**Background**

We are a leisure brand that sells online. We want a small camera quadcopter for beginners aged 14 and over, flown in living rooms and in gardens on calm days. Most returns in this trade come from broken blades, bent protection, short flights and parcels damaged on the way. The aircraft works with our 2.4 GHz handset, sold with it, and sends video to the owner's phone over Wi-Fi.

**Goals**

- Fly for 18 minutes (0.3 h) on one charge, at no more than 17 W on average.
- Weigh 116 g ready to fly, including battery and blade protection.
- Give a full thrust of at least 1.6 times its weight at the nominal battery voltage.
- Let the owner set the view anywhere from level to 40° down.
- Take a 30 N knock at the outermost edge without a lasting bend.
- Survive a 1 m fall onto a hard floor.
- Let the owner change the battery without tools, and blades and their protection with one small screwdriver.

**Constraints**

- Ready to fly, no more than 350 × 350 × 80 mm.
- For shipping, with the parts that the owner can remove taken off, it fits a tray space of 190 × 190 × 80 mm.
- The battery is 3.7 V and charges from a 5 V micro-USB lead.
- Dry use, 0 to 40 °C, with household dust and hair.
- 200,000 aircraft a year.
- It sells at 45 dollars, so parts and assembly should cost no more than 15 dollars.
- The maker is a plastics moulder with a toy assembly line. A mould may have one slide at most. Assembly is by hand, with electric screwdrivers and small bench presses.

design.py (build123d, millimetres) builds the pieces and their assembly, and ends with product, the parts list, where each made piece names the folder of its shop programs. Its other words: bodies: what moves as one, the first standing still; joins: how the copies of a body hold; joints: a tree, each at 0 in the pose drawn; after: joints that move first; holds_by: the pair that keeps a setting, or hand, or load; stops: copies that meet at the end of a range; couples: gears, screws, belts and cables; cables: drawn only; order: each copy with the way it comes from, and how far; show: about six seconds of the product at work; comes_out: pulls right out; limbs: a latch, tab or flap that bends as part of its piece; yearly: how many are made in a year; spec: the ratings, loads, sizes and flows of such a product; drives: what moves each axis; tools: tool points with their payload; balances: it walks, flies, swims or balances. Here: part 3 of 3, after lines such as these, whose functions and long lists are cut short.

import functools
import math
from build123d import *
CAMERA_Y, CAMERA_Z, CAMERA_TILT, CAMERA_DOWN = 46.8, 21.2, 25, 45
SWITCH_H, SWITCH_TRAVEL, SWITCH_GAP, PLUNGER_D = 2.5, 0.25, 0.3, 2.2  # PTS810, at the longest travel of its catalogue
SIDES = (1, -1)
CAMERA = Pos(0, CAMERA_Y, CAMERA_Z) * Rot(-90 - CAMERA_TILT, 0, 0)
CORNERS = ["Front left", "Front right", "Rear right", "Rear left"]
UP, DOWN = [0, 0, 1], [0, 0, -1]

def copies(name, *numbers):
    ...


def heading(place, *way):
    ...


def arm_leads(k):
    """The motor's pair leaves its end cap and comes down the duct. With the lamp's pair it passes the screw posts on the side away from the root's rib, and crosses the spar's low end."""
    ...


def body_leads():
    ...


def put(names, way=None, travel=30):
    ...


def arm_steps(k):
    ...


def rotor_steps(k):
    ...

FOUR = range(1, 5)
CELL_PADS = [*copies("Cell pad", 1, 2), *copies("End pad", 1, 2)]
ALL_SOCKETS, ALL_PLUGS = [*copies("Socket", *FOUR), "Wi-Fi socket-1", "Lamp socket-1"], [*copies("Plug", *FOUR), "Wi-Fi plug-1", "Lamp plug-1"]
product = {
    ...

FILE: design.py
    # VBAT: the cell, 3.7 V, 4 A in hover and 8.3 A at most, through its protection board, the blade contacts and the 1.2 mm pair to the flight board.
    #   Each motor hangs on VBAT and its own MOSFET, Q1 to Q4, by the outer ways of its arm's plug; the arm's lamp strip (20 mA) takes the inner ways, switched by Q5.
    #   A shunt under each MOSFET, R101 to R104, and its amplifier, U101 to U104, tell the controller that motor's current at 1 V an ampere; it shortens the pulses to hold 2 A, in a start or a jam too.
    #   The nose lamps (2 x 10 mA, Q5) have a plug of three ways.
    # VSYS: VBAT behind Q7, which the power button turns on and the controller holds on through Q6; once it lets go, nothing in the aircraft draws from the cell.
    #   The Wi-Fi board (0.2 A, with two serial lines) hangs on it by a plug of five ways; the camera's flat lead ends on the Wi-Fi board.
    # 3.0 V: regulator U5 on VSYS, 40 mA, for controller, inertial sensor, barometer, radio and the shunts' amplifiers, all on the flight board.
    # 5 V: USB, 0.7 A, to the charger in the cartridge. The power button, a lost signal, a low cell and a motor that takes 2 A at under half throttle for 0.3 s (a jam) switch the MOSFETs off; there are no brakes or encoders.
    "cables": [*[lead for k in range(4) for lead in arm_leads(k)], *body_leads()],
    "order": [
        *[step for k in range(4) for step in arm_steps(k)],
        {"group": "camera", "steps": [put("Camera holder-1"), put("Camera-1", heading(CAMERA, *DOWN), 14), *[put(f"Friction ring-{n}", [s, 0, 0], 5) for n, s in enumerate(SIDES, 1)]]},
        {"group": "mid frame", "steps": [put("Mid frame-1"), put("Bay contacts-1", DOWN, 8)]},
        {"group": "board", "steps": [put("Flight board-1"), put(ALL_SOCKETS, UP, 5), put(["Power switch-1", "Switch button-1"], UP, 5)]},
        {"group": "grille", "steps": [put("Nose grille-1"), put(copies("Nose lamp", 1, 2), [0, -1, 0], 8)]},
        {"group": "canopy", "steps": [put("Canopy-1"), put("Rear inset-1", DOWN, 18), put(copies("Inset screw", 1, 2), DOWN, 18), put("Barometer foam-1", DOWN, 14)]},
        {"group": "cell", "steps": [put("Cell-1"), *[put(pad, way, 4) for pad, way in zip(CELL_PADS, (DOWN, UP, [0, -1, 0], [0, 1, 0]))]]},
        {"group": "battery", "steps": [put("Battery case-1"), put("@cell", UP, 12), put(["Pack socket-1", "Charger-1"], UP, 12), put("Battery lid-1", UP, 6)]},
        put("Hull-1"), put("@camera", UP, 20), put("@mid frame", UP, 14), put([*copies("Frame screw", 1, 2), *copies("Spar screw", *FOUR)], UP, 10),
        put("@board", UP, 8), put("Wi-Fi board-1", UP, 8), put(copies("Board screw", *range(1, 7)), UP, 8), put("@grille", UP, 8),
        *[put(f"@arm {n}", UP, 35) for n in FOUR], put(copies("Root screw", *range(1, 9)), UP, 14), put(ALL_PLUGS, UP, 8),
        put("@canopy", UP, 22), put(copies("Body screw", *FOUR), DOWN, 26),
        *[step for k in range(4) for step in rotor_steps(k)],
        put("@battery", [0, -1, 0], 86),
    ],
    "show": [
        {"move": {"camera tilt": CAMERA_DOWN - CAMERA_TILT}, "seconds": 0.5},
        {"move": {"camera tilt": -CAMERA_TILT}, "seconds": 0.7},
        {"move": {"switch travel": SWITCH_TRAVEL}, "seconds": 0.2},
        {"light": True, "seconds": 0.4},
        {"move": {"switch travel": 0}, "seconds": 0.2},
        {"move": {f"{corner.lower()} rotor": (-1, 1)[k % 2] * 3600 for k, corner in enumerate(CORNERS)}, "seconds": 4, "steady": True},
    ],
    "spec": {"size": [310, 303, 67], "grams": 116, "volts": 3.7, "watts": 17, "run_hours": 0.3},
}
